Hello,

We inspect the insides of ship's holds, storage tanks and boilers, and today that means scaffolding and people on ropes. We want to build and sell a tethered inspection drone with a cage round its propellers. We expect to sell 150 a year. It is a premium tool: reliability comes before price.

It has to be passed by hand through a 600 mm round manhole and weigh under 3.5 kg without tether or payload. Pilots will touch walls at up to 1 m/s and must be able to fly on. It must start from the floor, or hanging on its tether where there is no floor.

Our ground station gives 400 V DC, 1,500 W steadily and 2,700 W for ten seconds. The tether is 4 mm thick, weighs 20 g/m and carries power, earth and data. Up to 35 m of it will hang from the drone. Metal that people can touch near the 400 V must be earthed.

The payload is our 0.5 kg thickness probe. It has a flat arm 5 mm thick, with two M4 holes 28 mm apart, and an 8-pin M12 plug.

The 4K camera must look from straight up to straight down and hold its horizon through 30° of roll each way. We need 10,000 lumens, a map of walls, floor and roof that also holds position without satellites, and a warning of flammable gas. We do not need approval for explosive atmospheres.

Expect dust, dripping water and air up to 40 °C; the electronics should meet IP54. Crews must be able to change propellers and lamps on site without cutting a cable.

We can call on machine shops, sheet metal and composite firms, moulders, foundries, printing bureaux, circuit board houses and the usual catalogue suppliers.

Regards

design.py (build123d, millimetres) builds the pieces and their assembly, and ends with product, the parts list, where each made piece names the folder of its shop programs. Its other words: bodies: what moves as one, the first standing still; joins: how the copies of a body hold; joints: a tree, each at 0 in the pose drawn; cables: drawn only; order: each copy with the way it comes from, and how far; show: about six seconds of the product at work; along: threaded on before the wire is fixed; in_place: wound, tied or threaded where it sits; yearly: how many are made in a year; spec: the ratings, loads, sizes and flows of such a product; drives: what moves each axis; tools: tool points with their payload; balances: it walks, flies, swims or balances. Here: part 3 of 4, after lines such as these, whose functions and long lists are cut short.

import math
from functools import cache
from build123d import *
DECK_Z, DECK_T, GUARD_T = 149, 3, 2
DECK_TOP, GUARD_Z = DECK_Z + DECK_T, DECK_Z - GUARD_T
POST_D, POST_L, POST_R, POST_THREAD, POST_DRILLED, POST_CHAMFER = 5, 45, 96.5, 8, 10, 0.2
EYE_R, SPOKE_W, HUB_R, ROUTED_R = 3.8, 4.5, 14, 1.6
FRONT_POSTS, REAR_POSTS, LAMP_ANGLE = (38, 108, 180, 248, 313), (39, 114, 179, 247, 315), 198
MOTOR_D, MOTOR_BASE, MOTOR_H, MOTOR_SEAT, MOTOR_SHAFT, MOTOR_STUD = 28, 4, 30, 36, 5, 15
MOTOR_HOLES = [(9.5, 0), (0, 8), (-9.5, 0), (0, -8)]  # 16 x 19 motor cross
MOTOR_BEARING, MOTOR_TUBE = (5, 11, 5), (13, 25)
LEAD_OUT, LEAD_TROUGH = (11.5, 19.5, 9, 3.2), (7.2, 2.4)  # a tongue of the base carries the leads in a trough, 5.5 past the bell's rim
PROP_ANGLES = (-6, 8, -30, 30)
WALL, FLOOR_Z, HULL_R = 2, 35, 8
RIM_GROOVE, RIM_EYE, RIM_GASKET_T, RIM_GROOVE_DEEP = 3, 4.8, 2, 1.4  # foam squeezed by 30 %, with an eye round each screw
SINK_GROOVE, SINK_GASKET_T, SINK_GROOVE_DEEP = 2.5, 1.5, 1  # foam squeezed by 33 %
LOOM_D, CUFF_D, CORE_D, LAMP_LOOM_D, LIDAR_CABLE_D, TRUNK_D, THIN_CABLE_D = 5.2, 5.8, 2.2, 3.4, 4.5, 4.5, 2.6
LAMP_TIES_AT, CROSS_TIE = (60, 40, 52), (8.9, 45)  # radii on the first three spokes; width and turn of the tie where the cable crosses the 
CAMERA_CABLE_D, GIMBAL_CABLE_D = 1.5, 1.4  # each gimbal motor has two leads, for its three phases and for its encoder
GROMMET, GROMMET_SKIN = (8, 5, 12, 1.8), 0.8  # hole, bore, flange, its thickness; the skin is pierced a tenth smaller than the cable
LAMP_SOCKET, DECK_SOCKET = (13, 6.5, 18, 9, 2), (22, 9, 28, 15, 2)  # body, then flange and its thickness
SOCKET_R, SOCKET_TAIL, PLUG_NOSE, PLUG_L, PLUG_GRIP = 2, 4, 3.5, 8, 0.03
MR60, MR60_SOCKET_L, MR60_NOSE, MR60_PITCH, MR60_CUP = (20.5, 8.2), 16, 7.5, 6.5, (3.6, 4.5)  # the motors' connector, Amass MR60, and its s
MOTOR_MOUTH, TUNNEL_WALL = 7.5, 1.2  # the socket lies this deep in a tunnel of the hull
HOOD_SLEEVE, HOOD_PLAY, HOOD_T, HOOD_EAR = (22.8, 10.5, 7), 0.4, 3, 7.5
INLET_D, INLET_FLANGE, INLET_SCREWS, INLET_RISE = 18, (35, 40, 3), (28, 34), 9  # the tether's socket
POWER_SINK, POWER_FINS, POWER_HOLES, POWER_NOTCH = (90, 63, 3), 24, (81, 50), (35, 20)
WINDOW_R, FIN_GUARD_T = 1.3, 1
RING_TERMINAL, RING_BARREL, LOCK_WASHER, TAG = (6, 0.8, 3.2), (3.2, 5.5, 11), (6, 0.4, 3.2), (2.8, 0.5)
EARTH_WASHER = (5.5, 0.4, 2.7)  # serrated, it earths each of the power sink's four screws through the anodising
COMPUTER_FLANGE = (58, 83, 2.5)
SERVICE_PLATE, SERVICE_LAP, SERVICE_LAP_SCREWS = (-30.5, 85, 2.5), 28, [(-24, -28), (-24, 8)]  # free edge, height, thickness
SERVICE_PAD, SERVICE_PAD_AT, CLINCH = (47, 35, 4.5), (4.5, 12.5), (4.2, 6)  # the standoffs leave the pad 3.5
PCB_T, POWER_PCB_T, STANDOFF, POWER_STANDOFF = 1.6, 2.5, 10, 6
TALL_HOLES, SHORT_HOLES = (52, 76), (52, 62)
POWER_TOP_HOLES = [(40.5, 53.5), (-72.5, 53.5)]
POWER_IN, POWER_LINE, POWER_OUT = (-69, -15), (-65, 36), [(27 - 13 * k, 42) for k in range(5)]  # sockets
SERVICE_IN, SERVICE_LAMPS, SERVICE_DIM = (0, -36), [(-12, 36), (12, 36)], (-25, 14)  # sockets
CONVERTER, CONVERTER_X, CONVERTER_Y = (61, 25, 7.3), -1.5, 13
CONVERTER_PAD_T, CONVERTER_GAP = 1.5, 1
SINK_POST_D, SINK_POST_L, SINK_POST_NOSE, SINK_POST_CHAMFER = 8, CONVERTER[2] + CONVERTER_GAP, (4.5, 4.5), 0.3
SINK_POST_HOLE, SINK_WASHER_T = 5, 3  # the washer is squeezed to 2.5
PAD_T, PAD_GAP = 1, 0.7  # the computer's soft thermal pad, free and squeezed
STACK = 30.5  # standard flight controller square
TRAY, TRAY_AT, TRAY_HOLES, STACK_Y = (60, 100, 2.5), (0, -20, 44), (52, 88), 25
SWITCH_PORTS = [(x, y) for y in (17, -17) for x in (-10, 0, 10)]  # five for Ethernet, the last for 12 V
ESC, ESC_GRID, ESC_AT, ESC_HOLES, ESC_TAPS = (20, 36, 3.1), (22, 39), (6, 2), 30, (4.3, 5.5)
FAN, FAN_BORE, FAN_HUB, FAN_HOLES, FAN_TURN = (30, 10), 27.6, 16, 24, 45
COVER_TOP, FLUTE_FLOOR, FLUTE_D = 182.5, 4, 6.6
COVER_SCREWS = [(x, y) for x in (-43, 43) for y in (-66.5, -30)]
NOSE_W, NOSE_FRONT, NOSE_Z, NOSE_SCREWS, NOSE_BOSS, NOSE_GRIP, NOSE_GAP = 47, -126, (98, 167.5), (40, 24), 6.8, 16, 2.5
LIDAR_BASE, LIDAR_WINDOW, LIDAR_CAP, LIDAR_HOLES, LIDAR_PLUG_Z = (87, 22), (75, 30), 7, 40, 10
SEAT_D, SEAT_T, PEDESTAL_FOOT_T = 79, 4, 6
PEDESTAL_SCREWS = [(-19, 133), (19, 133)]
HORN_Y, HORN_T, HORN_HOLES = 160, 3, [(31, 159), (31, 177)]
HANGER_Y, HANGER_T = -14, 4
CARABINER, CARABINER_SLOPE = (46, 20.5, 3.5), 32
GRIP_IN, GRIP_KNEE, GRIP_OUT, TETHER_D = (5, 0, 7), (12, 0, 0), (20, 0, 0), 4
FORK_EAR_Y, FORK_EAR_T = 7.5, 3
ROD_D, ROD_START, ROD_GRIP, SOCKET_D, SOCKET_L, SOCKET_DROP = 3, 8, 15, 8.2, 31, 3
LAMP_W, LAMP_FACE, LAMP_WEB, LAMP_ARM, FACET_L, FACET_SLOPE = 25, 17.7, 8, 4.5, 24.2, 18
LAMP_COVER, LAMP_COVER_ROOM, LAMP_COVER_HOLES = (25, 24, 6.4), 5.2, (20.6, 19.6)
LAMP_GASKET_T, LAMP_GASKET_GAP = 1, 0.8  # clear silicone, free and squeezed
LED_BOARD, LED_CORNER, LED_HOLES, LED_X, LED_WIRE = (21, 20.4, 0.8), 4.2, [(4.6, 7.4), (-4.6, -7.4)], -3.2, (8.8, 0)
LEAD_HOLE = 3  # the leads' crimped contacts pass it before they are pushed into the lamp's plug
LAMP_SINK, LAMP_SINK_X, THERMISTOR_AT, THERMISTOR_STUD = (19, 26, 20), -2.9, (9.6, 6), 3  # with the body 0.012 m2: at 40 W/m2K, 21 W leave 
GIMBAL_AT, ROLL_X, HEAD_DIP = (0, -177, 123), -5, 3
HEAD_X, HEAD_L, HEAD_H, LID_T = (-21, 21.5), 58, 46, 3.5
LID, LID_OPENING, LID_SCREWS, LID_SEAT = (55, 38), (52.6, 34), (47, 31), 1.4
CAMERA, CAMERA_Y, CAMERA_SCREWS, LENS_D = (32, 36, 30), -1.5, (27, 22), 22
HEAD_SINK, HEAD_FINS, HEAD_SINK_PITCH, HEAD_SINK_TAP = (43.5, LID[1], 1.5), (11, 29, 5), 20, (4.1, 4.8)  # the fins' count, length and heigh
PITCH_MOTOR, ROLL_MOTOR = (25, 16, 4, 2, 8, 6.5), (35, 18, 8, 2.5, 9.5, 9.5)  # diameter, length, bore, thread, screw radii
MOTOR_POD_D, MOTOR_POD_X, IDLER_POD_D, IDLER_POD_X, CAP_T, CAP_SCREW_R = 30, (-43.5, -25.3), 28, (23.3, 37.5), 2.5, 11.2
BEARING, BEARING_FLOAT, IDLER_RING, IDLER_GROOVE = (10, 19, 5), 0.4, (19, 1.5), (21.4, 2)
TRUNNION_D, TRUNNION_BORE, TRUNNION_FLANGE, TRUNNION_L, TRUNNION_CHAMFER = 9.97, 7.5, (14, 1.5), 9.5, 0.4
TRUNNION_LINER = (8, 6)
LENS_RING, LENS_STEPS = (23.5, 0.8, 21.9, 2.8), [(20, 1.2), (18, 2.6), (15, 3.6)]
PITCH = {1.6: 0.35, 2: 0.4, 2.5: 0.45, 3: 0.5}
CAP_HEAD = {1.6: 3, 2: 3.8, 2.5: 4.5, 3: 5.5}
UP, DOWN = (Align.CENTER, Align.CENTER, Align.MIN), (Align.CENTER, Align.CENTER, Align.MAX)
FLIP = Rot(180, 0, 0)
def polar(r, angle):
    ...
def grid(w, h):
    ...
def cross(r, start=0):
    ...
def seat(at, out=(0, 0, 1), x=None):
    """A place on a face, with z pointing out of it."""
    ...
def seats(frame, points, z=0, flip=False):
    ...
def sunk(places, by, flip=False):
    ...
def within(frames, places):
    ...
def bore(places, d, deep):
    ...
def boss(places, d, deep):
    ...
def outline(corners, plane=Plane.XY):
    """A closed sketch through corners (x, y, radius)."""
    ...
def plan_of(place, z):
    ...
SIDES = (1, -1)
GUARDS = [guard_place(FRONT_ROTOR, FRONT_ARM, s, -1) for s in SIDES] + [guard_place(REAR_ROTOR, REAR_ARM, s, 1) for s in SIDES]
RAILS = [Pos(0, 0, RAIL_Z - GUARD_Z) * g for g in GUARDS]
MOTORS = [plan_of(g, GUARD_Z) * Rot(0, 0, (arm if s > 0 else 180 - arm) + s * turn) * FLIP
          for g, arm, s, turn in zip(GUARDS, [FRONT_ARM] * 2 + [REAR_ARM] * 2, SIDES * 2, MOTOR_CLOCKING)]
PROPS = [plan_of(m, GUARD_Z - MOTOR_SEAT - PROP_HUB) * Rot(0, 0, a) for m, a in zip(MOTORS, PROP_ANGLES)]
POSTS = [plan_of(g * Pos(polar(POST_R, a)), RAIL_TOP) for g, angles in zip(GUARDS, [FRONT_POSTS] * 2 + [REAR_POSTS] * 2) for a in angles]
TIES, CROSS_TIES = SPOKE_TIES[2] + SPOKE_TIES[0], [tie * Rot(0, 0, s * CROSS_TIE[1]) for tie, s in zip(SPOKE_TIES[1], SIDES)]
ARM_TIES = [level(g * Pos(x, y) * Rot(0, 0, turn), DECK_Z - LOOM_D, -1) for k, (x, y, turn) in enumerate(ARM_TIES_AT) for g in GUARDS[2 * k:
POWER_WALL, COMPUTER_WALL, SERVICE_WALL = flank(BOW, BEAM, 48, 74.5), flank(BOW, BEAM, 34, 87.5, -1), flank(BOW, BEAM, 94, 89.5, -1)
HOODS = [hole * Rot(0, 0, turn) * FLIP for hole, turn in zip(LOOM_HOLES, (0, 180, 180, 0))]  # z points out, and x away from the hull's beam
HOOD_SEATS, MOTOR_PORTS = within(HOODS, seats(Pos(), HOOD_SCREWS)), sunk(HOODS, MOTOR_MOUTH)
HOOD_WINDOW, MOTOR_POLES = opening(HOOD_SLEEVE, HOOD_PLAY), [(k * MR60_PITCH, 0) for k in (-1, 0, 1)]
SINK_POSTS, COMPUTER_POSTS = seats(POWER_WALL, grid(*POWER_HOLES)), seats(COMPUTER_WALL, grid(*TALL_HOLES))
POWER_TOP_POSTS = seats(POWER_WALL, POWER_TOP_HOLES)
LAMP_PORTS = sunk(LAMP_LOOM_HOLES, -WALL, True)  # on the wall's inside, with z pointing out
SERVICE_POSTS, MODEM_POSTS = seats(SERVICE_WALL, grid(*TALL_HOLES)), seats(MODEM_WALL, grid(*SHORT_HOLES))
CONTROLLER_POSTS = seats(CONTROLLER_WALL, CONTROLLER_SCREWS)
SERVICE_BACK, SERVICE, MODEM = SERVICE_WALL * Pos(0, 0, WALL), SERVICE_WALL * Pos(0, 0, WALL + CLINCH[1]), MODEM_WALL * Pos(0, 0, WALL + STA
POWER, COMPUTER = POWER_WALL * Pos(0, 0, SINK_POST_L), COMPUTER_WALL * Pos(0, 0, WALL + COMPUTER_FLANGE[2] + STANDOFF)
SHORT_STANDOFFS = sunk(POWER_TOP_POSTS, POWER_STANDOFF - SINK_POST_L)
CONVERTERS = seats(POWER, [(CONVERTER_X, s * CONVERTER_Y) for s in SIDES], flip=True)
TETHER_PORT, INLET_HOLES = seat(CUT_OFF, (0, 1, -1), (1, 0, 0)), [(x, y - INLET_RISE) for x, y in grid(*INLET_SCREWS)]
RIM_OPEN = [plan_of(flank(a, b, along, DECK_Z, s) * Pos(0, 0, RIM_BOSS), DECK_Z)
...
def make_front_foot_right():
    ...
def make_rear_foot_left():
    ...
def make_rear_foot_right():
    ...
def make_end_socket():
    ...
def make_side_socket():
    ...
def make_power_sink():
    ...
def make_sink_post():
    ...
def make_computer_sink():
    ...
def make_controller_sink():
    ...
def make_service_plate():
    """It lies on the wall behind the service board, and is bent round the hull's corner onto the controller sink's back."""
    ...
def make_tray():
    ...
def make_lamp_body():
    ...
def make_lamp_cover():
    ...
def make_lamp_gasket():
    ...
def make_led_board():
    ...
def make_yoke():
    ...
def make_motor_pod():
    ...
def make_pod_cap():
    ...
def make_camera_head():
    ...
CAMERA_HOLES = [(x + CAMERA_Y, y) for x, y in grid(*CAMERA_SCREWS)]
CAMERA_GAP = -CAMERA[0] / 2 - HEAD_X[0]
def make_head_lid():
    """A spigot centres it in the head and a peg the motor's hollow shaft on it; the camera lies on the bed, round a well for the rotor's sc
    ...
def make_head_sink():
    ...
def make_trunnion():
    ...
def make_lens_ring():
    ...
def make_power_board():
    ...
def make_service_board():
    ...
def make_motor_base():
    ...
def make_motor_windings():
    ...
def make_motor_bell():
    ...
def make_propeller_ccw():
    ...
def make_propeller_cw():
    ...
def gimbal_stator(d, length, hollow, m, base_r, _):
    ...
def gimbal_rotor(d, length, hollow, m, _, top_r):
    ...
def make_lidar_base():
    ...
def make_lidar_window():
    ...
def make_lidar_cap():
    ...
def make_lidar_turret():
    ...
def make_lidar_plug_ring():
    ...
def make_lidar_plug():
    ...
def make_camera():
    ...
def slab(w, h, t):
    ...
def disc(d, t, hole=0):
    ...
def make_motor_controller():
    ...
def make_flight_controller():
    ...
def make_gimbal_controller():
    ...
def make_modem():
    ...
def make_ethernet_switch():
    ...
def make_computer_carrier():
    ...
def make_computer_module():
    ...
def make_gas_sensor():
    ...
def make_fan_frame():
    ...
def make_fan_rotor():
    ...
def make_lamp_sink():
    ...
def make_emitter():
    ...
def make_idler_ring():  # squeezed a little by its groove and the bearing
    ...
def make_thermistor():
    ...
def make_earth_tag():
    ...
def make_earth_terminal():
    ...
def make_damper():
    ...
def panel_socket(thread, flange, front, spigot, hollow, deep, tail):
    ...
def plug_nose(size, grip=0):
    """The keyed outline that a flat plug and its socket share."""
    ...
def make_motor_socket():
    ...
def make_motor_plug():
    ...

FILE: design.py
def flat_socket(size, panel, both_sides=False):
    """The flange lies behind the panel, whose back is z = 0, and the mouth is flush with its front."""
    w, h, flange_w, flange_h, t = size
    with BuildPart() as receptacle:
        with BuildSketch(Plane.XY.offset(panel)):
            RectangleRounded(w, h, SOCKET_R)
        extrude(amount=-panel - t - SOCKET_TAIL)
        with BuildSketch():
            RectangleRounded(flange_w, flange_h, SOCKET_R)
        extrude(amount=-t)
        for mouth in [Pos(0, 0, panel)] + [Pos(0, 0, -t - SOCKET_TAIL) * FLIP] * both_sides:
            extrude(mouth * plug_nose(size), PLUG_NOSE, -Plane(mouth).z_dir, mode=Mode.SUBTRACT)
    return receptacle.part


def flat_plug(size):
    with BuildPart() as plug:
        with BuildSketch():
            RectangleRounded(*size[:2], SOCKET_R)
        extrude(amount=PLUG_L)
        chamfer(plug.edges().group_by(Axis.Z)[-1], 0.8)
        extrude(plug_nose(size, PLUG_GRIP), PLUG_NOSE, (0, 0, -1))
    return plug.part


def make_tether_socket():
    w, h, t = INLET_FLANGE
    with BuildPart() as receptacle:
        with BuildSketch(Plane.XY.offset(-WALL)):
            with Locations((0, -INLET_RISE)):
                RectangleRounded(w, h, 3)
        extrude(amount=-t)
        boss([Pos(0, 0, 10)], INLET_D, 22)
        bore([Pos(0, 0, 10)], 13, 6)
        bore(seats(Pos(), INLET_HOLES, -WALL), 2.5, t)
    return receptacle.part


def make_tether_plug():
    with BuildPart() as plug:
        with BuildSketch(Plane.XZ):
            add(outline([(0, 10.5, 0), (9, 10.5, 0), (9, 3.5, 0), (11.5, 3.5, 0), (11.5, 21, 8), (5, 28, 3), (4, 34, 0), (0, 34, 0)]))
        revolve(axis=Axis.Z)
    return plug.part


def make_carabiner():
    length, wide, wire = CARABINER
    with BuildPart() as clip:
        with BuildSketch(mode=Mode.PRIVATE) as loop:
            SlotOverall(length - wire, wide - wire)
        path = loop.sketch.wire()
        with BuildSketch(Plane(path @ 0, z_dir=path % 0)):
            Circle(wire / 2)
        sweep(path=path)
    return clip.part


def cable_tie(wide, high):
    with BuildPart() as tie:
        with BuildSketch(Plane.YZ):
            with Locations((0, -high / 2)):
                RectangleRounded(wide + 1.8, high + 1.8, 1)
                Rectangle(wide, high, mode=Mode.SUBTRACT)
        extrude(amount=1.25, both=True)
        with Locations((0, 0, 0.5)):
            Box(4.5, 4.5, 3, align=UP)
    return tie.part


def stop_tie(cable_d):  # drawn tight round a cable behind its grommet, it takes the pull
    with BuildPart() as tie:
        Cylinder(cable_d / 2 + 1, 2.5, align=UP)
        with Locations((cable_d / 2 + 2, 0)):
            Box(3.6, 4.5, 2.5, align=UP)
        bore([Pos(0, 0, 2.5)], cable_d, 2.5)
    return tie.part


def make_lidar_grommet():
    hole, inside, flange, t = GROMMET
    with BuildPart() as ring:
        boss([Pos(0, 0, t)], flange, t)
        fillet(ring.edges().sort_by(Axis.Z)[-1], 0.75 * t)
        with Locations((0, 0, -WALL)):
            Cone(hole / 2, hole / 2 + 1, t, align=DOWN)
        boss([Pos()], hole, WALL)
        bore([Pos(0, 0, t - GROMMET_SKIN)], inside, WALL + 2 * t)
        bore([Pos(0, 0, t)], 0.9 * LIDAR_CABLE_D, GROMMET_SKIN)
    return ring.part


def hexagon(flats, high, hole, collar=0):
    with BuildPart() as nut:
        with BuildSketch():
            RegularPolygon(flats / 2, 6, major_radius=False)
        extrude(amount=high)
        if collar:
            Cylinder(flats * 0.45, high + collar, align=UP)
        if hole:
            bore([Pos(0, 0, high + collar)], hole, high + collar)
    return nut.part


def make_propeller_nut():
    with BuildPart() as nut:
        add(hexagon(8, 5, MOTOR_SHAFT, 2.1))
        add(disc(11.8, 1, MOTOR_SHAFT))
    return nut.part


def make_press_nut():
    with BuildPart() as nut:
        Cylinder(5.6 / 2, 1.5, align=UP)
        Cylinder(4.28 / 2, 1.5, align=DOWN)
        bore([Pos(0, 0, 1.5)], 3, 3)
    return nut.part


@cache
def standard(name):
    """A screw or heat-set insert, by its catalogue name."""
    kind, size = name.split(" M")
    m, length = map(float, size.split("x"))
    with BuildPart() as part:
        Cylinder((m + (kind == "INSERT")) / 2, length, align=DOWN)
        if kind == "INSERT":
            bore([Pos()], m, length)
            return part.part
        if kind == "ISO10642":
            Cone(m / 2, 1.12 * m, 0.62 * m, align=DOWN)
            top = 0
        elif kind == "ISO7380":
            top = 0.55 * m
            Cylinder(0.95 * m, top, align=UP)
            fillet(part.edges().sort_by(Axis.Z)[-1], 0.45 * m)
        else:
            top = m if kind == "ISO4762" else 0.8 * m
            Cylinder(CAP_HEAD[m] / 2 if kind == "ISO4762" else m, top, align=UP)
            chamfer(part.edges().sort_by(Axis.Z)[-1], m / 10 if kind == "ISO4762" else m / 3)
        with BuildSketch(Plane.XY.offset(top)):
            RegularPolygon(0.4 * m, 6, major_radius=False)
        extrude(amount=-0.5 * m, mode=Mode.SUBTRACT)
    return part.part


# ---------------------------------------------------------------- screws and inserts
SOCKET_POSTS = [i for pair in ROD_POSTS for i in pair]
LID_PLACE = HEAD * LID_FACE
SCREWS = {
    "Motor screw": ("ISO4762 M3x8", sunk(within(MOTORS, seats(Pos(), MOTOR_HOLES, flip=True)), -GUARD_T - DECK_T)),
    "Guard screw": ("ISO4762 M2.5x8", sunk(POSTS, -POST_L - GUARD_T)),
    "Rail screw": ("ISO4762 M2.5x8", sunk([p for i, p in enumerate(POSTS) if i not in SOCKET_POSTS], GUARD_T, True)),

    "Socket screw": ("ISO4762 M2.5x10", sunk([POSTS[i] for i in SOCKET_POSTS], GUARD_T + SOCKET_DROP, True)),
    "Deck screw": ("ISO4762 M3x8", sunk(RIM_OPEN, -DECK_T)),
    "Through screw": ("ISO4762 M3x12", sunk([RIM_BAY] + RIM_PEDESTAL, -DECK_T - FLUTE_FLOOR)),
    "Cover screw": ("ISO4762 M3x10", seats(ON_DECK, COVER_SCREWS, FLUTE_FLOOR)),
    "Bay screw": ("ISO10642 M3x10", sunk([BAY_NUT], -FLUTE_FLOOR)),
    "Tail screw": ("ISO4762 M3x8", seats(ON_DECK, PEDESTAL_SCREWS, -DECK_T, True)),
    "Lidar screw": ("ISO4762 M3x8", seats(LIDAR, grid(LIDAR_HOLES, LIDAR_HOLES), -SEAT_T, True)),
    "Horn screw": ("ISO4762 M3x8", sunk(HORN_SEATS, -HORN_T)),
    "Block screw": ("ISO4762 M3x8", sunk(within(BLOCKS, BLOCK_BASE), -DECK_T)),
    "Eye screw": ("ISO4762 M3x8", seats(EYE_PLACE, EYE_SCREWS, DECK_T)),
    "Hanger screw": ("ISO4762 M3x8", sunk(within(BLOCKS, BLOCK_FRONT), -HANGER_T)),
    "Fork screw": ("ISO4762 M2.5x6", sunk(FORK_TOPS, FORK_EAR_T, True)),
    "Foot screw": ("ISO4762 M2.5x10", sunk([place * FOOT_PIN for place, _, _ in LEGS], -6)),
    "Sink screw": ("ISO4762 M2.5x8", sunk(SINK_POSTS, POWER_SINK[2] + EARTH_WASHER[1], True)),
    "Fin guard screw": ("ISO4762 M2.5x10", sunk(COMPUTER_POSTS, FIN_GUARD_T, True)),
    "Wall screw": ("ISO4762 M2.5x5", sunk(SERVICE_POSTS + CONTROLLER_POSTS, 0, True)),
    "Hood screw": ("ISO4762 M2.5x8", sunk(HOOD_SEATS, -HOOD_T)),
    # Near the 400 V, where people can touch the heads: power board, modem, tether socket
    "Polyamide screw": ("ISO4762 M2.5x5", sunk(POWER_TOP_POSTS + MODEM_POSTS, 0, True) + seats(TETHER_PORT, INLET_HOLES)),
    "Board screw": ("ISO4762 M2.5x5", seats(POWER, grid(*POWER_HOLES) + POWER_TOP_HOLES, POWER_PCB_T) + seats(MODEM, grid(*SHORT_HOLES), PCB_T)
                    + seats(COMPUTER, grid(*TALL_HOLES), PCB_T)),
    "Service screw": ("ISO4762 M2.5x4", seats(SERVICE, grid(*TALL_HOLES), PCB_T)),
    "Plate screw": ("ISO4762 M2.5x6", seats(CONTROLLERS, SERVICE_LAP_SCREWS, SERVICE_PLATE[2])),
    "Earth screw": ("ISO7380 M3x5", sunk([EARTH_STUD], -RING_TERMINAL[1] - LOCK_WASHER[1])),
    "Fan screw": ("ISO4762 M2.5x14", seats(STACK_PLACE, FAN_SCREWS, FAN[1])),
    "Tray screw": ("ISO4762 M2.5x6", seats(TRAY_PLACE, grid(*TRAY_HOLES), TRAY[2])),
    "Controller screw": ("ISO4762 M2.5x6", within(ESCS, seats(Pos(), ESC_SCREWS, ESC[2]))),
    "Stack screw": ("ISO4762 M2.5x8", sunk(STACK_POSTS, TRAY[2], True)),
    "Undertray screw": ("ISO4762 M2.5x6", sunk(SWITCH_POSTS, TRAY[2], True)),
    "Top board screw": ("ISO4762 M2.5x5", seats(AUTOPILOT, grid(STACK, STACK), PCB_T) + seats(GIMBAL_BOARD, grid(STACK, STACK), STANDOFF + PCB_T)
                        + sunk(SWITCH_POSTS, -STANDOFF - PCB_T)),
    "Underdeck screw": ("ISO4762 M2.5x6", UNDER_DECK[:-1] + sunk([EARTH_TAG], -TAG[1])),
    "Lamp screw": ("ISO4762 M2.5x6", sunk(within(LAMPS, EAR_SEATS), -GUARD_T)),
    "LED screw": ("ISO7045 M2x4", within(PANELS, seats(Pos(), LED_HOLES, LED_BOARD[2]))),
    "Lamp cover screw": ("ISO4762 M1.6x10", within(PANELS, seats(Pos(), grid(*LAMP_COVER_HOLES), LAMP_GASKET_GAP + LAMP_COVER[2]))),
    "Nose screw": ("ISO4762 M2.5x20", seats(BOW_FACE, grid(*NOSE_SCREWS), NOSE_GRIP)),
    "Damper screw": ("ISO4762 M2.5x6", seats(ROLL_PLACE, DAMPER_HOLES)),
    "Roll stator screw": ("ISO4762 M2.5x6", seats(PLATE_PLACE, cross(ROLL_MOTOR[4]), flip=True)),
    "Roll rotor screw": ("ISO4762 M2.5x5", seats(GIMBAL * CUP_FACE, cross(ROLL_MOTOR[5], 45), -2.5)),
    "Lap screw": ("ISO4762 M2.5x6", sunk(within([GIMBAL], LAP_SEATS), -2.5)),
    "Pitch stator screw": ("ISO4762 M2x5", seats(GIMBAL * POD_END, cross(PITCH_MOTOR[4]), -1)),
    "Cap screw": ("ISO4762 M2x5", seats(GIMBAL * CAP_FACE, CAP_SCREWS, CAP_T - 1)),
    "Pitch rotor screw": ("ISO4762 M2x6", seats(LID_PLACE, cross(PITCH_MOTOR[5], 45), flip=True)),
    "Camera screw": ("ISO4762 M2x10", seats(LID_PLACE, CAMERA_HOLES, LID_SEAT)),
    "Lid screw": ("ISO4762 M2x5", seats(LID_PLACE, grid(*LID_SCREWS), LID_SEAT)),
    "Head sink screw": ("ISO4762 M1.6x5", seats(HEAD * HEAD_BACK, HEAD_SINK_HOLES, HEAD_SINK[2])),
}
FORKS = ["Front fork-1", "Front fork-2", "Rear fork-1", "Rear fork-2"]
HANGER_BLOCKS = [f"Hanger block-{k + 1}" for k in range(len(BLOCKS))]
INSERTS = {  # size, places, and the copies that share them
    "Rim insert": ("INSERT M3x5", RIM, ["Hull-1"]),
    "Floor insert": ("INSERT M2.5x4", seats(TRAY_PLACE, grid(*TRAY_HOLES)), ["Hull-1"]),
    "Bow insert": ("INSERT M2.5x4", seats(BOW_FACE, grid(*NOSE_SCREWS) + DAMPER_HOLES), ["Hull-1"]),
    "Hood insert": ("INSERT M2.5x4", HOOD_SEATS, ["Hull-1"]),
    "Bay insert": ("INSERT M4x4", BAY_PINS, ["Payload bay-1"]),
    "Tail insert": ("INSERT M3x5", seats(ON_DECK, PEDESTAL_SCREWS, flip=True), ["Lidar pedestal-1"]),
    "Horn insert": ("INSERT M3x5", HORN_SEATS, ["Lidar pedestal-1"]),
    "Block insert": ("INSERT M3x5", within(BLOCKS, BLOCK_BASE), HANGER_BLOCKS),
    "Hanger insert": ("INSERT M3x4", within(BLOCKS, BLOCK_FRONT), HANGER_BLOCKS),
    "Eye insert": ("INSERT M3x5", seats(EYE_PLACE, EYE_SCREWS), ["Tether eye-1"]),
    "Fork insert": ("INSERT M2.5x4", sunk(FORK_TOPS, 0, True), ["Hull-1"]),
    "Foot insert": ("INSERT M2.5x4", [place * FOOT_PIN for place, _, _ in LEGS], FORKS),
    "Lap insert": ("INSERT M2.5x4", within([GIMBAL], LAP_SEATS), ["Yoke-1"]),
    "Cap insert": ("INSERT M2x4", seats(GIMBAL * CAP_FACE, CAP_SCREWS), ["Yoke-1"]),
    "Lid insert": ("INSERT M2x4", seats(LID_PLACE, grid(*LID_SCREWS)), ["Camera head-1"]),
}
HARDWARE = {**SCREWS, **INSERTS}
WALL_STANDOFFS = sunk(MODEM_POSTS, -WALL) + sunk(COMPUTER_POSTS, -WALL - COMPUTER_FLANGE[2])
STANDOFFS = WALL_STANDOFFS + seats(GIMBAL_BOARD, grid(STACK, STACK)) + SWITCH_POSTS
LAMP_PLUGS = sunk(LAMP_PORTS, -WALL)
DECK_PLUGS = sunk(DECK_PORTS, -DECK_T) + sunk(DECK_PORTS, DECK_SOCKET[4] + SOCKET_TAIL, True)  # two above, two below
EMITTERS = within(PANELS, [Pos(LED_X, 0, LED_BOARD[2])])
LIDAR_TIE = LIDAR_GROMMET * Pos(0, 0, -WALL - GROMMET[3]) * FLIP
LAMP_SINKS, THERMISTORS = (within(LAMPS, [LAMP_BACK * Pos(*at)]) for at in ((LAMP_SINK_X, 0), THERMISTOR_AT))
TRUNNION = HEAD * seat((HEAD_X[1] - WALL, 0, 0), (1, 0, 0))
WEB_SEALS, ARM_SEALS = (sunk(within(LAMPS, [f * Pos(*LED_WIRE) for f in facets]), 0, True) for facets in (FACETS[:1], FACETS[1:]))
PITCH_PLACE = GIMBAL * POD_END * Pos(0, 0, -POD_FLOOR) * FLIP


def each(places, part):
    return [place * part for place in places]


def fitted(name):
    return each(HARDWARE[name][1], standard(HARDWARE[name][0]))


if __name__ == "__main__":
    assembly = Compound(children=[
        Pos() * make_hull(),  # Hull-1
        Pos(0, 0, DECK_Z) * make_deck(),  # Deck-1
        Pos(0, 0, DECK_Z - RIM_GROOVE_DEEP) * make_deck_gasket(),  # Deck gasket-1
        *each(GUARDS[:2], make_front_guard()),  # Front guard
        *each(GUARDS[2:], make_rear_guard()),  # Rear guard
        *each(RAILS[:2], make_front_rail()),  # Front rail
        *each(RAILS[2:], make_rear_rail()),  # Rear rail
        *each(POSTS + STACK_POSTS, make_post()),  # Post
        *each(TIES, cable_tie(SPOKE_W, GUARD_T + LAMP_LOOM_D)),  # Cable tie
        *each(CROSS_TIES, cable_tie(CROSS_TIE[0], GUARD_T + LAMP_LOOM_D)),  # Cross tie
        *each(ARM_TIES, cable_tie(LOOM_D + 0.5, DECK_T + LOOM_D)),  # Arm tie
        *each(MOTORS, make_motor_base()),  # Motor base
        *each(MOTORS, make_motor_windings()),  # Motor windings
        *each(within(MOTORS, [Pos(), Pos(0, 0, MOTOR_TUBE[1] - MOTOR_BEARING[2])]), disc(*MOTOR_BEARING[1:], MOTOR_SHAFT + 0.05)),  # Motor bearing
        *each(MOTORS, make_motor_bell()),  # Motor bell
        *each(PROPS[0::3], make_propeller_cw()),  # Propeller CW
        *each(PROPS[1:3], make_propeller_ccw()),  # Propeller CCW
        *each(sunk(PROPS, 0, True), make_propeller_nut()),  # Propeller nut
        *each([l[0] for l in LEGS[:2]], make_front_fork()),  # Front fork
        *each([l[0] for l in LEGS[2:]], make_rear_fork()),  # Rear fork
        LEGS[0][1] * make_front_foot_left(),  # Front foot left-1
        LEGS[1][1] * make_front_foot_right(),  # Front foot right-1
        LEGS[2][1] * make_rear_foot_left(),  # Rear foot left-1
        LEGS[3][1] * make_rear_foot_right(),  # Rear foot right-1
        *each([l[2][0][0] for l in LEGS], make_end_socket()),  # End socket
        *each([l[2][1][0] for l in LEGS], make_side_socket()),  # Side socket
        *each(sunk([l[2][0][1] for l in LEGS], -ROD_START), make_end_rod()),  # End rod
        *each(sunk([l[2][1][1] for l in LEGS], -ROD_START), make_side_rod()),  # Side rod
        *each(LAMPS, make_lamp_body()),  # Lamp body
        *each(PANELS, make_led_board()),  # LED board
        *each(EMITTERS, make_emitter()),  # Emitter
        *each(WEB_SEALS, disc(LEAD_HOLE, LAMP_WEB)),  # Web seal
        *each(ARM_SEALS, disc(LEAD_HOLE, LAMP_ARM + 0.5)),  # Arm seal
        *each(PANELS, make_lamp_gasket()),  # Lamp gasket
        *each(sunk(PANELS, -LAMP_GASKET_GAP), make_lamp_cover()),  # Lamp cover
        *each(LAMP_SINKS, make_lamp_sink()),  # Lamp sink
        *each(THERMISTORS, make_thermistor()),  # Thermistor
        Pos() * make_top_cover(),  # Top cover-1
        BOW_FACE * make_nose_block(),  # Nose block-1
        Pos() * make_payload_bay(),  # Payload bay-1
        Pos() * make_lidar_pedestal(),  # Lidar pedestal-1
        *each(HORNS, make_lidar_horn()),  # Lidar horn
        LIDAR * make_lidar_base(),  # Lidar base-1
        LIDAR * make_lidar_window(),  # Lidar window-1
        LIDAR * make_lidar_cap(),  # Lidar cap-1
        LIDAR * make_lidar_turret(),  # Lidar turret-1
        LIDAR * LIDAR_PORT * make_lidar_plug_ring(),  # Lidar plug ring-1
        LIDAR * LIDAR_PORT * make_lidar_plug(),  # Lidar plug-1
        LIDAR_GROMMET * make_lidar_grommet(),  # Lidar grommet-1
        LIDAR_TIE * stop_tie(LIDAR_CABLE_D),  # Lidar tie-1
        *each(SIGNAL_PORTS, panel_socket(10, 13, 3, 13, 8, 7, 12)),  # Signal socket
        *each(sunk(SIGNAL_PORTS, WALL, True), hexagon(12, 2.5, 10)),  # Signal socket nut
        PAYLOAD_PORT * panel_socket(16, 20, 4, 17, 12, 9, 15),  # Payload socket-1
        PAYLOAD_PORT * Pos(0, 0, -WALL) * FLIP * hexagon(19, 3, 16),  # Payload socket nut-1
        Pos(0, HANGER_Y, 0) * UPRIGHT * make_hanger(),  # Hanger-1
        *each(BLOCKS, make_hanger_block()),  # Hanger block
        EYE_PLACE * make_tether_eye(),  # Tether eye-1
        CLIP * make_carabiner(),  # Carabiner-1
        GRIP * make_tether_grip(),  # Tether grip-1
        TETHER_PORT * make_tether_socket(),  # Tether socket-1
        TETHER_PORT * make_tether_plug(),  # Tether plug-1
        POWER_WALL * Rot(0, 180, 0) * make_power_sink(),  # Power sink-1
        POWER_WALL * Pos(0, 0, SINK_GROOVE_DEEP - SINK_GASKET_T) * make_power_gasket(),  # Power gasket-1
        EARTH_STUD * make_earth_terminal(),  # Earth terminal-1
        EARTH_STUD * Pos(0, 0, RING_TERMINAL[1]) * disc(*LOCK_WASHER),  # Lock washer-1
        *each(sunk(SINK_POSTS, POWER_SINK[2], True), disc(*EARTH_WASHER)),  # Earth washer
        EARTH_TAG * make_earth_tag(),  # Earth tag-1
        *each(SINK_POSTS, make_sink_post()),  # Sink post
        *each(sunk(SINK_POSTS, SINK_WASHER_T - SINK_POST_NOSE[1]), disc(SINK_POST_D, SINK_WASHER_T, SINK_POST_NOSE[0])),  # Sink washer
        POWER * make_power_board(),  # Power board-1
        *each(CONVERTERS, slab(*CONVERTER)),  # Converter
        *each(sunk(CONVERTERS, -CONVERTER[2]), slab(*CONVERTER[:2], CONVERTER_PAD_T)),  # Converter pad
        COMPUTER_WALL * Pos(0, 0, WALL + COMPUTER_FLANGE[2]) * Rot(0, 180, 0) * make_computer_sink(),  # Computer sink-1
        COMPUTER_WALL * Rot(0, 180, 0) * make_fin_guard(),  # Fin guard-1
        COMPUTER_OPENING * Pos(0, 0, WALL + SINK_GROOVE_DEEP - SINK_GASKET_T) * make_computer_gasket(),  # Computer gasket-1
        COMPUTER * make_computer_carrier(),  # Computer carrier-1
        COMPUTER * make_computer_module(),  # Computer module-1
        COMPUTER * Pos(0, 0, PAD_GAP - PAD_T - STANDOFF) * slab(28, 28, PAD_T),  # Computer pad-1
        SERVICE * make_service_board(),  # Service board-1
        SERVICE_BACK * make_service_plate(),  # Service plate-1
        SERVICE_BACK * Pos(*SERVICE_PAD_AT, SERVICE_PLATE[2]) * slab(*SERVICE_PAD),  # Service pad-1
        *each(sunk(SERVICE_POSTS, -WALL), disc(*CLINCH, 2.5)),  # Clinch standoff
        MODEM * make_modem(),  # Modem-1
        SWITCH * make_ethernet_switch(),  # Ethernet switch-1
        TRAY_PLACE * make_tray(),  # Tray-1
        CONTROLLERS * Rot(0, 180, 0) * make_controller_sink(),  # Controller sink-1
        CONTROLLER_OPENING * Pos(0, 0, WALL + SINK_GROOVE_DEEP - SINK_GASKET_T) * make_controller_gasket(),  # Controller gasket-1
        *each(ESCS, make_motor_controller()),  # Motor controller
        FAN_PLACE * make_fan_frame(),  # Fan frame-1
        FAN_PLACE * make_fan_rotor(),  # Fan rotor-1
        AUTOPILOT * make_flight_controller(),  # Flight controller-1
        GIMBAL_BOARD * Pos(0, 0, STANDOFF) * make_gimbal_controller(),  # Gimbal controller-1
        GAS_SENSOR * make_gas_sensor(),  # Gas sensor-1
        *each(STANDOFFS, hexagon(5, STANDOFF, 2.5)),  # Standoff
        *each(SHORT_STANDOFFS, hexagon(5, POWER_STANDOFF, 2.5)),  # Short standoff
        *each(MOTOR_PORTS, make_motor_socket()),  # Motor socket
        *each(MOTOR_PORTS, make_motor_plug()),  # Motor plug
        *each(HOODS, make_motor_hood()),  # Motor hood
        *each(sunk(HOODS, SINK_GASKET_T - SINK_GROOVE_DEEP), make_hood_gasket()),  # Hood gasket
        *each(LAMP_PORTS, flat_socket(LAMP_SOCKET, WALL)),  # Lamp socket
        *each(LAMP_PLUGS, flat_plug(LAMP_SOCKET)),  # Lamp plug
        *each(DECK_PORTS, flat_socket(DECK_SOCKET, DECK_T, both_sides=True)),  # Deck socket
        *each(DECK_PLUGS, flat_plug(DECK_SOCKET)),  # Deck plug
        *each(sunk(PRESS_NUTS, DECK_T, True), make_press_nut()),  # Press nut
        *each(seats(BOW_FACE, DAMPER_HOLES), make_damper()),  # Damper
        *each(sunk(STACK_POSTS, -POST_L), make_damper()),  # Gel damper
        PLATE_PLACE * make_gimbal_plate(),  # Gimbal plate-1
        ROLL_PLACE * gimbal_stator(*ROLL_MOTOR),  # Roll stator-1
        ROLL_PLACE * gimbal_rotor(*ROLL_MOTOR),  # Roll rotor-1
        GIMBAL * make_yoke(),  # Yoke-1
        GIMBAL * make_motor_pod(),  # Motor pod-1
        GIMBAL * CAP_FACE * make_pod_cap(),  # Pod cap-1
        GIMBAL * BEARING_SEAT * Pos(0, 0, BEARING[2] / 2) * make_idler_ring(),  # Idler ring-1
        GIMBAL * BEARING_SEAT * disc(BEARING[1], BEARING[2], 13.1),  # Bearing outer ring-1
        GIMBAL * BEARING_SEAT * disc(12.9, BEARING[2], BEARING[0]),  # Bearing inner ring-1
        PITCH_PLACE * gimbal_stator(*PITCH_MOTOR),  # Pitch stator-1
        PITCH_PLACE * Rot(0, 0, HEAD_DIP) * gimbal_rotor(*PITCH_MOTOR),  # Pitch rotor-1
        HEAD * make_camera_head(),  # Camera head-1
        LID_PLACE * make_head_lid(),  # Head lid-1
        HEAD * HEAD_BACK * make_head_sink(),  # Head sink-1
        TRUNNION * make_trunnion(),  # Trunnion-1
        TRUNNION * Pos(0, 0, -TRUNNION_FLANGE[1]) * disc(TRUNNION_LINER[0], TRUNNION_L + TRUNNION_FLANGE[1], TRUNNION_LINER[1]),  # Trunnion liner-1
        HEAD * LENS * make_lens_ring(),  # Lens ring-1
        HEAD * LENS * Pos(0, 0, LENS_RING[1] - LENS_STEPS[1][1]) * disc(LENS_STEPS[1][0] - 0.1, 1),  # Lens window-1
        HEAD * make_camera(),  # Camera-1
        HEAD * seat((0, CAMERA_Y + CAMERA[1] / 2, 0), (0, 1, 0)) * slab(16, 16, 3),  # Head sensor-1
        *fitted("Motor screw"),  # Motor screw
        *fitted("Guard screw"),  # Guard screw
        *fitted("Rail screw"),  # Rail screw
        *fitted("Socket screw"),  # Socket screw
        *fitted("Deck screw"),  # Deck screw
        *fitted("Through screw"),  # Through screw
        *fitted("Cover screw"),  # Cover screw
        *fitted("Bay screw"),  # Bay screw
        *fitted("Tail screw"),  # Tail screw
        *fitted("Lidar screw"),  # Lidar screw
        *fitted("Horn screw"),  # Horn screw
        *fitted("Block screw"),  # Block screw
        *fitted("Eye screw"),  # Eye screw
        *fitted("Hanger screw"),  # Hanger screw
        *fitted("Fork screw"),  # Fork screw
        *fitted("Foot screw"),  # Foot screw
        *fitted("Sink screw"),  # Sink screw
        *fitted("Fin guard screw"),  # Fin guard screw
        *fitted("Wall screw"),  # Wall screw
        *fitted("Hood screw"),  # Hood screw
        *fitted("Polyamide screw"),  # Polyamide screw
        *fitted("Board screw"),  # Board screw
        *fitted("Service screw"),  # Service screw
        *fitted("Plate screw"),  # Plate screw
        *fitted("Earth screw"),  # Earth screw
        *fitted("Fan screw"),  # Fan screw
        *fitted("Tray screw"),  # Tray screw
        *fitted("Controller screw"),  # Controller screw
        *fitted("Stack screw"),  # Stack screw
        *fitted("Undertray screw"),  # Undertray screw
        *fitted("Top board screw"),  # Top board screw
        *fitted("Underdeck screw"),  # Underdeck screw
        *fitted("Lamp screw"),  # Lamp screw
        *fitted("LED screw"),  # LED screw
        *fitted("Lamp cover screw"),  # Lamp cover screw
        *fitted("Nose screw"),  # Nose screw
        *fitted("Damper screw"),  # Damper screw
        *fitted("Roll stator screw"),  # Roll stator screw
        *fitted("Roll rotor screw"),  # Roll rotor screw
        *fitted("Lap screw"),  # Lap screw
        *fitted("Pitch stator screw"),  # Pitch stator screw
        *fitted("Cap screw"),  # Cap screw
        *fitted("Pitch rotor screw"),  # Pitch rotor screw
        *fitted("Camera screw"),  # Camera screw
        *fitted("Lid screw"),  # Lid screw
        *fitted("Head sink screw"),  # Head sink screw
        *fitted("Rim insert"),  # Rim insert
        *fitted("Floor insert"),  # Floor insert
        *fitted("Bow insert"),  # Bow insert
        *fitted("Hood insert"),  # Hood insert
        *fitted("Bay insert"),  # Bay insert
        *fitted("Tail insert"),  # Tail insert
        *fitted("Horn insert"),  # Horn insert
        *fitted("Block insert"),  # Block insert
        *fitted("Hanger insert"),  # Hanger insert
        *fitted("Eye insert"),  # Eye insert
        *fitted("Fork insert"),  # Fork insert
        *fitted("Foot insert"),  # Foot insert
        *fitted("Lap insert"),  # Lap insert
        *fitted("Cap insert"),  # Cap insert
        *fitted("Lid insert"),  # Lid insert
    ])

# ---------------------------------------------------------------- the product
def some(name, count, first=1):
    return [f"{name}-{k}" for k in range(first, first + count)]


def all_of(*names):
    return [copy for name in names for copy in some(name, len(HARDWARE[name][1]))]


def spot(place, x=0, y=0, z=0):
    return [round(v, 2) for v in (place * Pos(x, y, z)).position]


def normal(place, sense=1):
    return [round(sense * v, 5) for v in Plane(place).z_dir]


def put(copies, way=None, travel=20):
    copies = [copies] if isinstance(copies, str) else copies
    return {"put": copies, "from": list(way), "travel": travel} if way else {"put": copies}


def along_axes(name, places, which=None, travel=15, sense=1):
    """Steps that bring copies in along their own axes, those of one direction together."""
    ways = {}
    for k in which if which is not None else range(len(places)):
        ways.setdefault(tuple(normal(places[k], sense)), []).append(f"{name}-{k + 1}")
    return [put(copies, way, travel) for way, copies in ways.items()]


def lowered_to(wall, by, across):
    """Down through the middle of the hull's mouth, across to its wall, and onto it from the inside."""
    return [[round(by * v, 3) for v in normal(wall)], [*across, 0], [0, 0, 125]]


def driven(name, first=0, count=None):
    size, places = HARDWARE[name][:2]
    return along_axes(name, places, range(first, first + count) if count else None, float(size.split("x")[-1]) + 2)


def aside(name, steps, way=None, travel=0, **path):
    return [{"group": name, "steps": steps}, {"put": [f"@{name}"], **path} if path else put(f"@{name}", way, travel)]


def on_standoffs(name, first, count, screw, wall):
    """On the bench, each standoff is screwed to the board in turn; in the hull, all screws are driven from outside."""
    return [step for k in range(count) for step in (put(f"{name}-{first + k + 1}", normal(wall, -1)), *driven("Board screw", screw + k, 1))]


def made(material, finish, *names):
    return {n: {"folder": n.lower().replace(" ", "_"), "material": material, "finish": finish} for n in names}


def bought(name, material, finish, grams, threads=(), **more):
    return {"bought": name, "material": material, "finish": finish, "grams": grams, **({"threads": list(threads)} if threads else {}), **more}


def thread(d, z0, z1, at=(0, 0), male=False, pitch=None):
    return {"male": male, "d": d, "pitch": pitch or PITCH[d], "from": [*at, z0], "to": [*at, z1]}


def tapped(places, d, deep):
    return [{"male": False, "d": d, "pitch": PITCH[d], "from": spot(p), "to": spot(p, z=-deep)} for p in places]


def cable(d, finish, *points):
    """Points lie on the frame unless they are given as (body, point)."""
    marks = [p if isinstance(p[0], str) else ("frame", p) for p in points]
    at = [Vector(*p) for _, p in marks]
    legs = [(b - a).normalized() for a, b in zip(at, at[1:])]
    ways = [legs[0], *[(a + b).normalized() for a, b in zip(legs, legs[1:])], legs[-1]]
    return {"d": d, "finish": finish, "through": [[body, list(p), [round(v, 3) for v in w]] for (body, p), w in zip(marks, ways)]}


def pair(d, *points):
    """A red and a black core, side by side along one way."""
    cores, across = ([], []), Vector(0.3, 0.5, 0.8)
    for body, at, way in cable(d, "", *points)["through"]:
        across = (across - Vector(way) * across.dot(Vector(way))).normalized()
        for core, side in zip(cores, SIDES):
            core.append((body, [round(v, 2) for v in Vector(at) + across * (side * 0.52 * d)]))
    return [cable(d, finish, *core) for finish, core in zip(("red rubber", "black rubber"), cores)]


def handed(side, *points):
    return [(side * x, y, z) for x, y, z in points]


def on_gimbal(body, *points):
    return [(body, spot(GIMBAL, *p)) for p in points]


def lead(place, at, high, out=10):
    """From a socket on a board, straight out of it."""
    return [spot(place, *at, high), spot(place, *at, high + out)]


ABOVE, BELOW, AHEAD, BEHIND, LEFTWARD, RIGHTWARD = (0, 0, 1), (0, 0, -1), (0, -1, 0), (0, 1, 0), (1, 0, 0), (-1, 0, 0)
CARBON, BLACK, GREY, BOARD_GREEN = "#1b1b1d plastic", "#222324 plastic", "#8f9193 plastic", "#1d5a34 plastic"
MOTOR = "brushless outrunner motor 2216, 1100 KV, 25 V, 17 A rated, 25 A peak in the winding, class H, shaft M5"
ROLL_UNIT = "hollow-shaft brushless gimbal motor 2806 with magnetic encoder, 12 V 1 A"
PITCH_UNIT = "hollow-shaft brushless gimbal motor 2006 with magnetic encoder, 12 V 0.7 A"
LIDAR_UNIT = "spinning lidar, 128 beams, with its own motor, 24 V 16 W, IP68"
COMPUTER_UNIT = "embedded GPU computer module on its carrier, 12 to 30 V, 20 W"
FAN_UNIT = "axial fan 30 x 30 x 10, 12 V, 7 m3/h"
TETHER_UNIT = "tether flange socket with its seal, 2 poles and earth, 500 V 10 A, IP67"
FEET = ["Front foot left-1", "Front foot right-1", "Rear foot left-1", "Rear foot right-1"]
PROPELLERS = ["Propeller CW-1", "Propeller CCW-1", "Propeller CCW-2", "Propeller CW-2"]
ROTORS = ["front left rotor", "front right rotor", "rear left rotor", "rear right rotor"]
SPIN = (-1, 1, 1, -1)

EARTH_PIN, EARTH_WIRE = spot(TETHER_PORT, 0, -3, -12), "#7fae2a rubber"
GIMBAL_PCB = GIMBAL_BOARD * Pos(0, 0, STANDOFF)
COVER_FORK, PEDESTAL_FORK = (-24, -26, 112), (-22, 8, 116)  # where the two trunks from the deck part into their leads


def outlet(at, k):
    """From one of the pairs of pins in a socket of the service board."""
    return lead(SERVICE, (at[0], at[1] + 4 * (k - 1)), PCB_T + 4)


def switch_port(k):
    return lead(SWITCH, SWITCH_PORTS[k], PCB_T + 5)[::-1]


def esc_socket(number, side):
    return lead(ESCS[number], (0, 9 * side), ESC[2] + 5, 6)


def socket_tail(port, size):
    return [spot(port, z=-size[4] - SOCKET_TAIL - z) for z in (8, 0)]


def plug_tail(number, x=0, out=4):
    return lead(DECK_PLUGS[number], (x, 0), PLUG_L, out)


def on_guard(k, x, y, z):
    return spot(plan_of(GUARDS[k] * Pos(x, y), z))


def motor_loom(k):
    """Inside, from the controller to the socket's three cups. Outside, the cores leave the hood's collars for a cuff and the braid, which sags,
    is tied up under the arm, and parts again into the trough of the motor's base."""
    hood, tie, motor, cups = HOODS[k], ARM_TIES[k], MOTORS[k], -MOTOR_MOUTH - MR60_SOCKET_L - MR60_CUP[1]
    inside = [[(-43, 6, 81), (-28, -13, 91), (-14, -29, 109), (-1, -40, 124), (8, -46, 131)], [(-48, 14, 118), (-12, 1, 115), (0, -14, 119), (2, -31, 124), (-6, -44, 130)],
              [(-32, 29, 82), (-10, 27, 105), (5, 14, 121), (13, 12, 127), (22, 15, 132)], [(-38, 34, 117), (-2, 27, 111), (10, 9, 117), (0, -3, 128), (-18, 8, 133)]][k]
    sag = [[(80, 3.2, 136), (72, 2.6, 132.5), (64, 2, 131), (56, 1.4, 133.5), (48.5, 0.8, 139), (41, 0.3, 144.3)],
           [(79, -2.6, 137.5), (71, -1, 135.5), (63, 1.2, 136), (55, 3.5, 140), (47, 6, 144.6)]][k // 2]
    parting, end = Vector(spot(hood, z=cups - 13)) - Vector(0, 0, 2.5), Vector(spot(tie, -6, 0, -LOOM_D / 2))
    outside = cable(LOOM_D, "black fabric", *[on_guard(k, *p) for p in sag], spot(tie, z=-LOOM_D / 2), tuple(end))
    cuff = Vector(outside["through"][0][1])
    cores = []
    for n, (pole, finish) in enumerate(zip(MOTOR_POLES, ("red rubber", "black rubber", "#3a4a70 rubber")), -1):
        trough = [spot(motor, x, n * LEAD_TROUGH[0] / 3, LEAD_TROUGH[1] / 2) for x in (LEAD_OUT[1] + 1, LEAD_OUT[1] - 2, LEAD_OUT[0])]
        bend = [spot(motor, LEAD_OUT[1] + 7 - 1.5 * n * SIDES[k % 2], (2 * n + 3 * SIDES[k % 2]), 1.6)] * (k > 1)
        beside = Plane(hood).x_dir * 1.4 * n
        cores += [cable(CORE_D, finish, tuple(parting + beside), *[spot(hood, *pole, cups - z) for z in (4, 0)]),
                  cable(CORE_D, finish, *lead(hood, pole, PLUG_L - MOTOR_MOUTH + MR60_CUP[1], 3), tuple(cuff + beside)),
                  cable(CORE_D, finish, tuple(end + Plane(tie).y_dir * 1.4 * n), *bend, *trough)]
    return [cable(LOOM_D, "black fabric", *esc_socket(k, 1), *inside, tuple(parting)), *cores,
            {"d": CUFF_D, "finish": "black rubber", "through": outside["through"][:2]}, {**outside, "through": outside["through"][1:]}]


def lamp_cables(k):
    side, lamp = SIDES[k], LAMPS[k]
    across = [(-26, -20, 126), (12, -24, 130)] if side > 0 else [(-52, -3, 126), (-44, -16, 135)]
    (first, second, third), (outer, crossing, last) = FRONT_POSTS[:3], LAMP_TIES_AT
    spokes = [(first - 1, outer + 10), (first, outer), (first + 2, outer - 10), (first + 20, crossing + 1), (second - 24, crossing), (second, crossing),
              (second + 24, crossing - 2), (third - 24, crossing - 3), (third - 4, last - 9), (third, last), (third, last + 12)]
    parting = spot(lamp, 9.5, 30, 0)
    inside = cable(LAMP_LOOM_D, "black fabric", *lead(SERVICE, SERVICE_LAMPS[k], PCB_T + 9), *across, *socket_tail(LAMP_PORTS[k], LAMP_SOCKET))
    outside = cable(LAMP_LOOM_D, "black fabric", *lead(LAMP_PLUGS[k], (0, 0), PLUG_L, 5), *handed(side, (97, -52, 141)),
                    *[on_guard(k, *tuple(polar(r, a))[:2], GUARD_Z - LAMP_LOOM_D / 2) for a, r in spokes], *handed(side, (214, -180, 138)), parting)
    tails = [[parting, *[spot(lamp * facet, *LED_WIRE, z) for z in (-LAMP_WEB - 2, -1)],
              spot(lamp * facet, LED_WIRE[0] - 1.5, 0, LED_BOARD[2] + 1.6)] for facet in FACETS]
    tails.append([parting, *lead(THERMISTORS[k], (0, 0), 3, 5)[::-1]])
    return [inside, outside, *[core for tail in tails for core in pair(1, *tail)]]


def bus_cables(k):
    over = [[(4, -56, 100), (-22, -30, 74), (-38, 0, 63)], [(10, -48, 108), (-26, -24, 100), (-42, 2, 100)],
            [(30, -24, 92), (28, 20, 70), (0, 32, 65), (-26, 30, 62)], [(36, -12, 108), (28, 26, 108), (-2, 34, 104), (-28, 30, 100)]][k]
    return pair(3, *lead(POWER, POWER_OUT[k], POWER_PCB_T + 9, 10), *over, *esc_socket(k, -1)[::-1])


def signal_cable(k):
    high = ESCS[k].position.Z
    return cable(1.4, "white rubber", *lead(AUTOPILOT, (4 * k - 6, 16), PCB_T + 4, 5), (4 * k - 13, 22, 118), (-20, 23, 117), (-32, 22, (114 + high) / 2),
                 *lead(ESCS[k], (4, 0), ESC[2] + 2, 12)[::-1])


def tether():
    side = [spot(GRIP, *(Vector(GRIP_KNEE) + (Vector(GRIP_IN) - Vector(GRIP_KNEE)) * f)) for f in (1.8, 1, 0.5)]
    return cable(TETHER_D, "#e8c020 rubber", spot(TETHER_PORT, z=34), spot(TETHER_PORT, z=38), (-3, 105, 10), (-15, 107, 5), (-35, 96, 5), (-44, 70, 8),
                 (-41, 42, 19), (-36, 25, 26), (-30, 15, 26), *side, spot(GRIP, GRIP_OUT[0] - 3), spot(GRIP, *GRIP_OUT),
                 (-27, -24, 3), (-33, -50, 2), (-40, -100, 2), (-35, -146, 2), (-12, -181, 2), (43, -184, 2), (93, -199, 2), (132, -243, 2), (144, -304, 2), (143, -360, 2))


def up_the_nose(x, y, port):
    """From the hollow roll shaft, up behind the gimbal plate and in under the top cover to a socket of the gimbal controller."""
    out = math.copysign(3, x)
    return [*[spot(BOW_FACE, *p) for p in ((x, y, 12), (x, y + 0.5, 7.5), (x, y + 3.5, 3.5), (x, y + 9, 2.5), (out, 27, 2.5), (out, 33.5, 0.5), (out, 37.5, -5))],
            *to_gimbal_board(out, port)]


def to_gimbal_board(x, port):
    top = spot(GIMBAL_PCB, *port, PCB_T + 4.5)
    way = (Vector(ROLL_X + x, -94) - Vector(top[0], top[1])).normalized()
    return [(ROLL_X + x, -94, 167), *[tuple(Vector(top) + way * back + Vector(0, 0, up)) for back, up in ((13, 8), (5, 9.5), (0.3, 4))], top]


def camera_cable():
    """A turn and a half lie slack in the idler pod, and wind up or unwind as the head pitches."""
    turns = [(32 + k / 4, *tuple(polar(7.2, 180 + 45 * k))[:2]) for k in range(12)]
    return cable(CAMERA_CABLE_D, "black rubber", *on_gimbal("head", (CAMERA[0] / 2, 0, 0), (25.5, 1.8, 0)),
                 *on_gimbal("yoke", (29.6, 0.6, 3), (31.1, -2.7, 4.5), (31.7, -5.9, 3.2), *turns, (34.8, 8.6, -1.4), (34.8, 14, 0), (34.5, 26, 0),
                            (31, 35, 0), (23, 40.2, 0), (14, 40.6, 0), (1, 40.6, 0.4), (-4.3, 42.6, 1.1), (-6.4, 48, 1.4)), *up_the_nose(-1.4, 1.4, (-15, 4)))


def pitch_leads():
    return pair(GIMBAL_CABLE_D, *on_gimbal("yoke", (-36.6, 12.5, 0), (-35, 18, 0), (-29.3, 27.5, 0), (-28, 34, 0), (-26.2, 38.8, 0), (-21, 40.7, 0),
                                           (-10.5, 40.7, 0), (-5.6, 42.7, -1.1), (-3.6, 48, -1.4)), *up_the_nose(1.4, -1.4, (15, 4)))


def leg_steps(k):
    lines = [normal(line, -1) for _, line in LEGS[k][2]]
    parts = [put(f"{name}-{k + 1}", way, 25) for names in (("End rod", "Side rod"), ("End socket", "Side socket")) for name, way in zip(names, lines)]
    return [*aside(f"leg {k + 1}", [put(FEET[k]), *parts], BELOW, 110), *driven("Foot screw", k, 1), *driven("Socket screw", 2 * k, 2)]


def lamp_screws(k, way):
    places = SCREWS["Lamp screw"][1]
    return along_axes("Lamp screw", places, [i for i in range(4 * k, 4 * k + 4) if normal(places[i])[2] * way > 0], 8)


def lamp_steps(k):
    panels = range(3 * k, 3 * k + 3)
    boards = [step for i in panels for step in aside(f"panel {i + 1}", [put(f"LED board-{i + 1}"), put(f"Emitter-{i + 1}", normal(PANELS[i]))], normal(PANELS[i]), 15)
              + driven("LED screw", 2 * i, 2)]
    covers = [step for i in panels for step in (*along_axes("Lamp gasket", PANELS, [i]), *along_axes("Lamp cover", PANELS, [i]), *driven("Lamp cover screw", 4 * i, 4))]
    steps = [put(f"Lamp body-{k + 1}"), put(f"Thermistor-{k + 1}", BEHIND), put(f"Lamp sink-{k + 1}", BEHIND, 30), *boards,
             {"put": [f"Web seal-{k + 1}", *some("Arm seal", 2, 2 * k + 1)], "in_place": "poured"}, *covers]
    return aside(f"lamp {k + 1}", steps, BELOW, 70) + lamp_screws(k, 1)


def fork_steps(k):
    return aside(f"fork {k + 1}", [put(FORKS[k]), *driven("Foot insert", k, 1)], BELOW, 30) + driven("Fork screw", 2 * k, 2)


def rotor_steps(k):
    motor = [f"Motor {part}-{k + 1}" for part in ("base", "windings", "bell")] + some("Motor bearing", 2, 2 * k + 1)
    posts = [step for i in range(5 * k, 5 * k + 5) for step in (put(f"Post-{i + 1}", BELOW), *driven("Guard screw", i, 1))]
    return [put(f"{'Front' if k < 2 else 'Rear'} guard-{k % 2 + 1}", BELOW), put(motor, BELOW), *driven("Motor screw", 4 * k, 4), *posts]


def hood_steps(k):
    inward = normal(HOODS[k], -1)
    steps = [put(f"Motor hood-{k + 1}"), put(f"Motor plug-{k + 1}", inward), put(f"Hood gasket-{k + 1}", inward)]
    return aside(f"hood {k + 1}", steps, path=[normal(HOODS[k], 34), [0, 0, -150]]) + driven("Hood screw", 2 * k, 2)


def rail_steps(k):
    return [put(f"{'Front' if k < 2 else 'Rear'} rail-{k % 2 + 1}", BELOW, 105), *driven("Rail screw", 3 * k, 3), *(lamp_screws(k, -1) if k < 2 else [])]


def propeller_steps(k):
    """In under the rail and up onto the shaft: a propeller is changed with the cage and the legs in place."""
    way = SIDES[k % 2] * (0 if k < 2 else 20)
    out = [round(v, 1) for v in polar(SIDES[k % 2] * 250, way)]
    turn = {"at": spot(PROPS[k]), "axis": [0, 0, 1], "angle": way - PROP_ANGLES[k]}
    return [{"put": [PROPELLERS[k]], "turn": turn, "path": [[0, 0, -17], out]}, put(f"Propeller nut-{k + 1}", BELOW, 10)]


def block_steps(k):
    return aside(f"block {k + 1}", [put(HANGER_BLOCKS[k]), *driven("Block insert", 2 * k, 2), *driven("Hanger insert", 2 * k, 2)],
                 normal(BLOCKS[k]), 30) + driven("Block screw", 2 * k, 2)


product = {
    "name": "Tethered inspection quadcopter with guard cage",
    "yearly": 150,
    "pieces": {
        **made("phenolic laminate", CARBON, "Deck", "Front guard", "Rear guard", "Front rail", "Rear rail", "Hanger", "Lidar horn", "Gimbal plate", "End rod",
               "Side rod"),
        # The hull is smoothed, sealed and dyed after sintering
        **made("PA12", BLACK, "Hull", "Fin guard", "Payload bay", "Hanger block", "Tether eye", "Tether grip", "Front fork", "Rear fork", "Motor hood",
               "Front foot left", "Front foot right", "Rear foot left", "Rear foot right", "End socket", "Side socket"),
        **made("PA12", GREY, "Top cover", "Nose block", "Lidar pedestal", "Yoke", "Motor pod", "Pod cap", "Camera head"),
        **made("aluminium 6061-T6", "#8f9193 anodised", "Head lid", "Head sink"),
        **made("aluminium 6061-T6", "black anodised", "Post", "Power sink", "Computer sink", "Controller sink", "Lens ring"),
        **made("aluminium 6061-T6", "#8c1c22 anodised", "Lamp body"),
        **made("aluminium 6061-T6", "aluminium", "Trunnion"),
        **made("aluminium 5052-H32", "aluminium", "Tray"),
        **made("aluminium 1050-H14", "aluminium", "Service plate"),
        **made("brass C360", "tinned", "Sink post"),
        **made("PC", "clear", "Lamp cover"),
        **made("silicone", "clear", "Lamp gasket"),
        **made("foam", "black foam", "Deck gasket", "Power gasket", "Computer gasket", "Controller gasket", "Hood gasket"),
        # LED boards, motor controllers, service plate, camera and head sink are bedded in heat paste, which is not listed
        **made("FR4", "white plastic", "LED board"),
        **made("FR4", BOARD_GREEN, "Power board", "Service board"),
        "Emitter": bought("white power LED XHP70, 6 V 2.15 A, 2000 lm, neutral heat pad", "silicone on ceramic", "#e8c22a plastic", 0.25),
        "Motor bearing": bought(MOTOR, "bearing steel", "steel", 1.8),
        "Motor base": bought(MOTOR, "aluminium 7075", "black anodised", 9, [thread(3, 0, MOTOR_BASE, p) for p in MOTOR_HOLES]),
        "Motor windings": bought(MOTOR, "copper on silicon steel", "copper", 30),
        "Motor bell": bought(MOTOR, "aluminium and steel", "black anodised", 30,
                             [thread(MOTOR_SHAFT, MOTOR_SEAT + 4, MOTOR_SEAT + MOTOR_STUD, male=True, pitch=0.8)]),
        "Propeller CW": bought("propeller 7 x 4 inch, two blades, clockwise, bore 5", "carbon-filled PA6", "#2a2c30 plastic", 7),
        "Propeller CCW": bought("propeller 7 x 4 inch, two blades, counter-clockwise, bore 5", "carbon-filled PA6", "#2a2c30 plastic", 7),
        "Propeller nut": bought("flanged nylon-insert lock nut M5, DIN 6926", "steel", "blackened steel", 2, [thread(MOTOR_SHAFT, 0, 5, pitch=0.8)]),
        "Roll stator": bought(ROLL_UNIT, "aluminium and steel", "black anodised", 26, [thread(2.5, 0, 4, p) for p in cross(ROLL_MOTOR[4])]),
        "Roll rotor": bought(ROLL_UNIT, "aluminium and steel", "black anodised", 22,
                             [thread(2.5, ROLL_MOTOR[1], ROLL_MOTOR[1] - 3.6, p) for p in cross(ROLL_MOTOR[5], 45)]),
        "Pitch stator": bought(PITCH_UNIT, "aluminium and steel", "black anodised", 14, [thread(2, 0, 4, p) for p in cross(PITCH_MOTOR[4])]),
        "Pitch rotor": bought(PITCH_UNIT, "aluminium and steel", "black anodised", 11,
                              [thread(2, PITCH_MOTOR[1], PITCH_MOTOR[1] - 3.6, p) for p in cross(PITCH_MOTOR[5], 45)]),
        "Bearing outer ring": {"bought": "BEARING 6800"},
        "Bearing inner ring": {"bought": "BEARING 6800"},
        "Idler ring": bought(f"O-ring {IDLER_RING[0]} x {IDLER_RING[1]}, 50 Shore A", "silicone", "black rubber", 0.13, flexible=True),
        "Camera": bought("4K camera block with 3.5x zoom, 5 V 3 W", "aluminium and glass", "black anodised", 70,
                         tapped(seats(LID_FACE, CAMERA_HOLES, -CAMERA_GAP), 2, 5)),
        "Head sensor": bought("inertial sensor module 16 x 16, on the camera's cable", "FR4", BOARD_GREEN, 2),
        "Lens window": bought("coated glass window 18 x 1", "glass", "clear", 0.7),
        "Lidar base": bought(LIDAR_UNIT, "aluminium", "aluminium", 170, tapped(seats(Pos(), grid(LIDAR_HOLES, LIDAR_HOLES), flip=True), 3, 6)
                             + [{"male": True, "d": 8, "pitch": 1, "from": spot(LIDAR_PORT, z=1), "to": spot(LIDAR_PORT, z=7)}]),
        "Lidar window": bought(LIDAR_UNIT, "PC", "#08080a plastic", 25),
        "Lidar cap": bought(LIDAR_UNIT, "aluminium", "aluminium", 45),
        "Lidar turret": bought(LIDAR_UNIT, "aluminium", "black anodised", 190),
        "Lidar plug ring": bought("angled lidar cable plug, power and Ethernet, IP67", "brass", "nickel", 6, [thread(8, 1.5, 7.5, pitch=1)]),
        "Lidar plug": bought("angled lidar cable plug, power and Ethernet, IP67", "PA6", "black plastic", 14),
        "Tether socket": bought(TETHER_UNIT, "PA6", "black plastic", 16,
                                [thread(INLET_D, 3, 10, male=True, pitch=1), *tapped(seats(Pos(), INLET_HOLES, -WALL), 2.5, INLET_FLANGE[2])]),
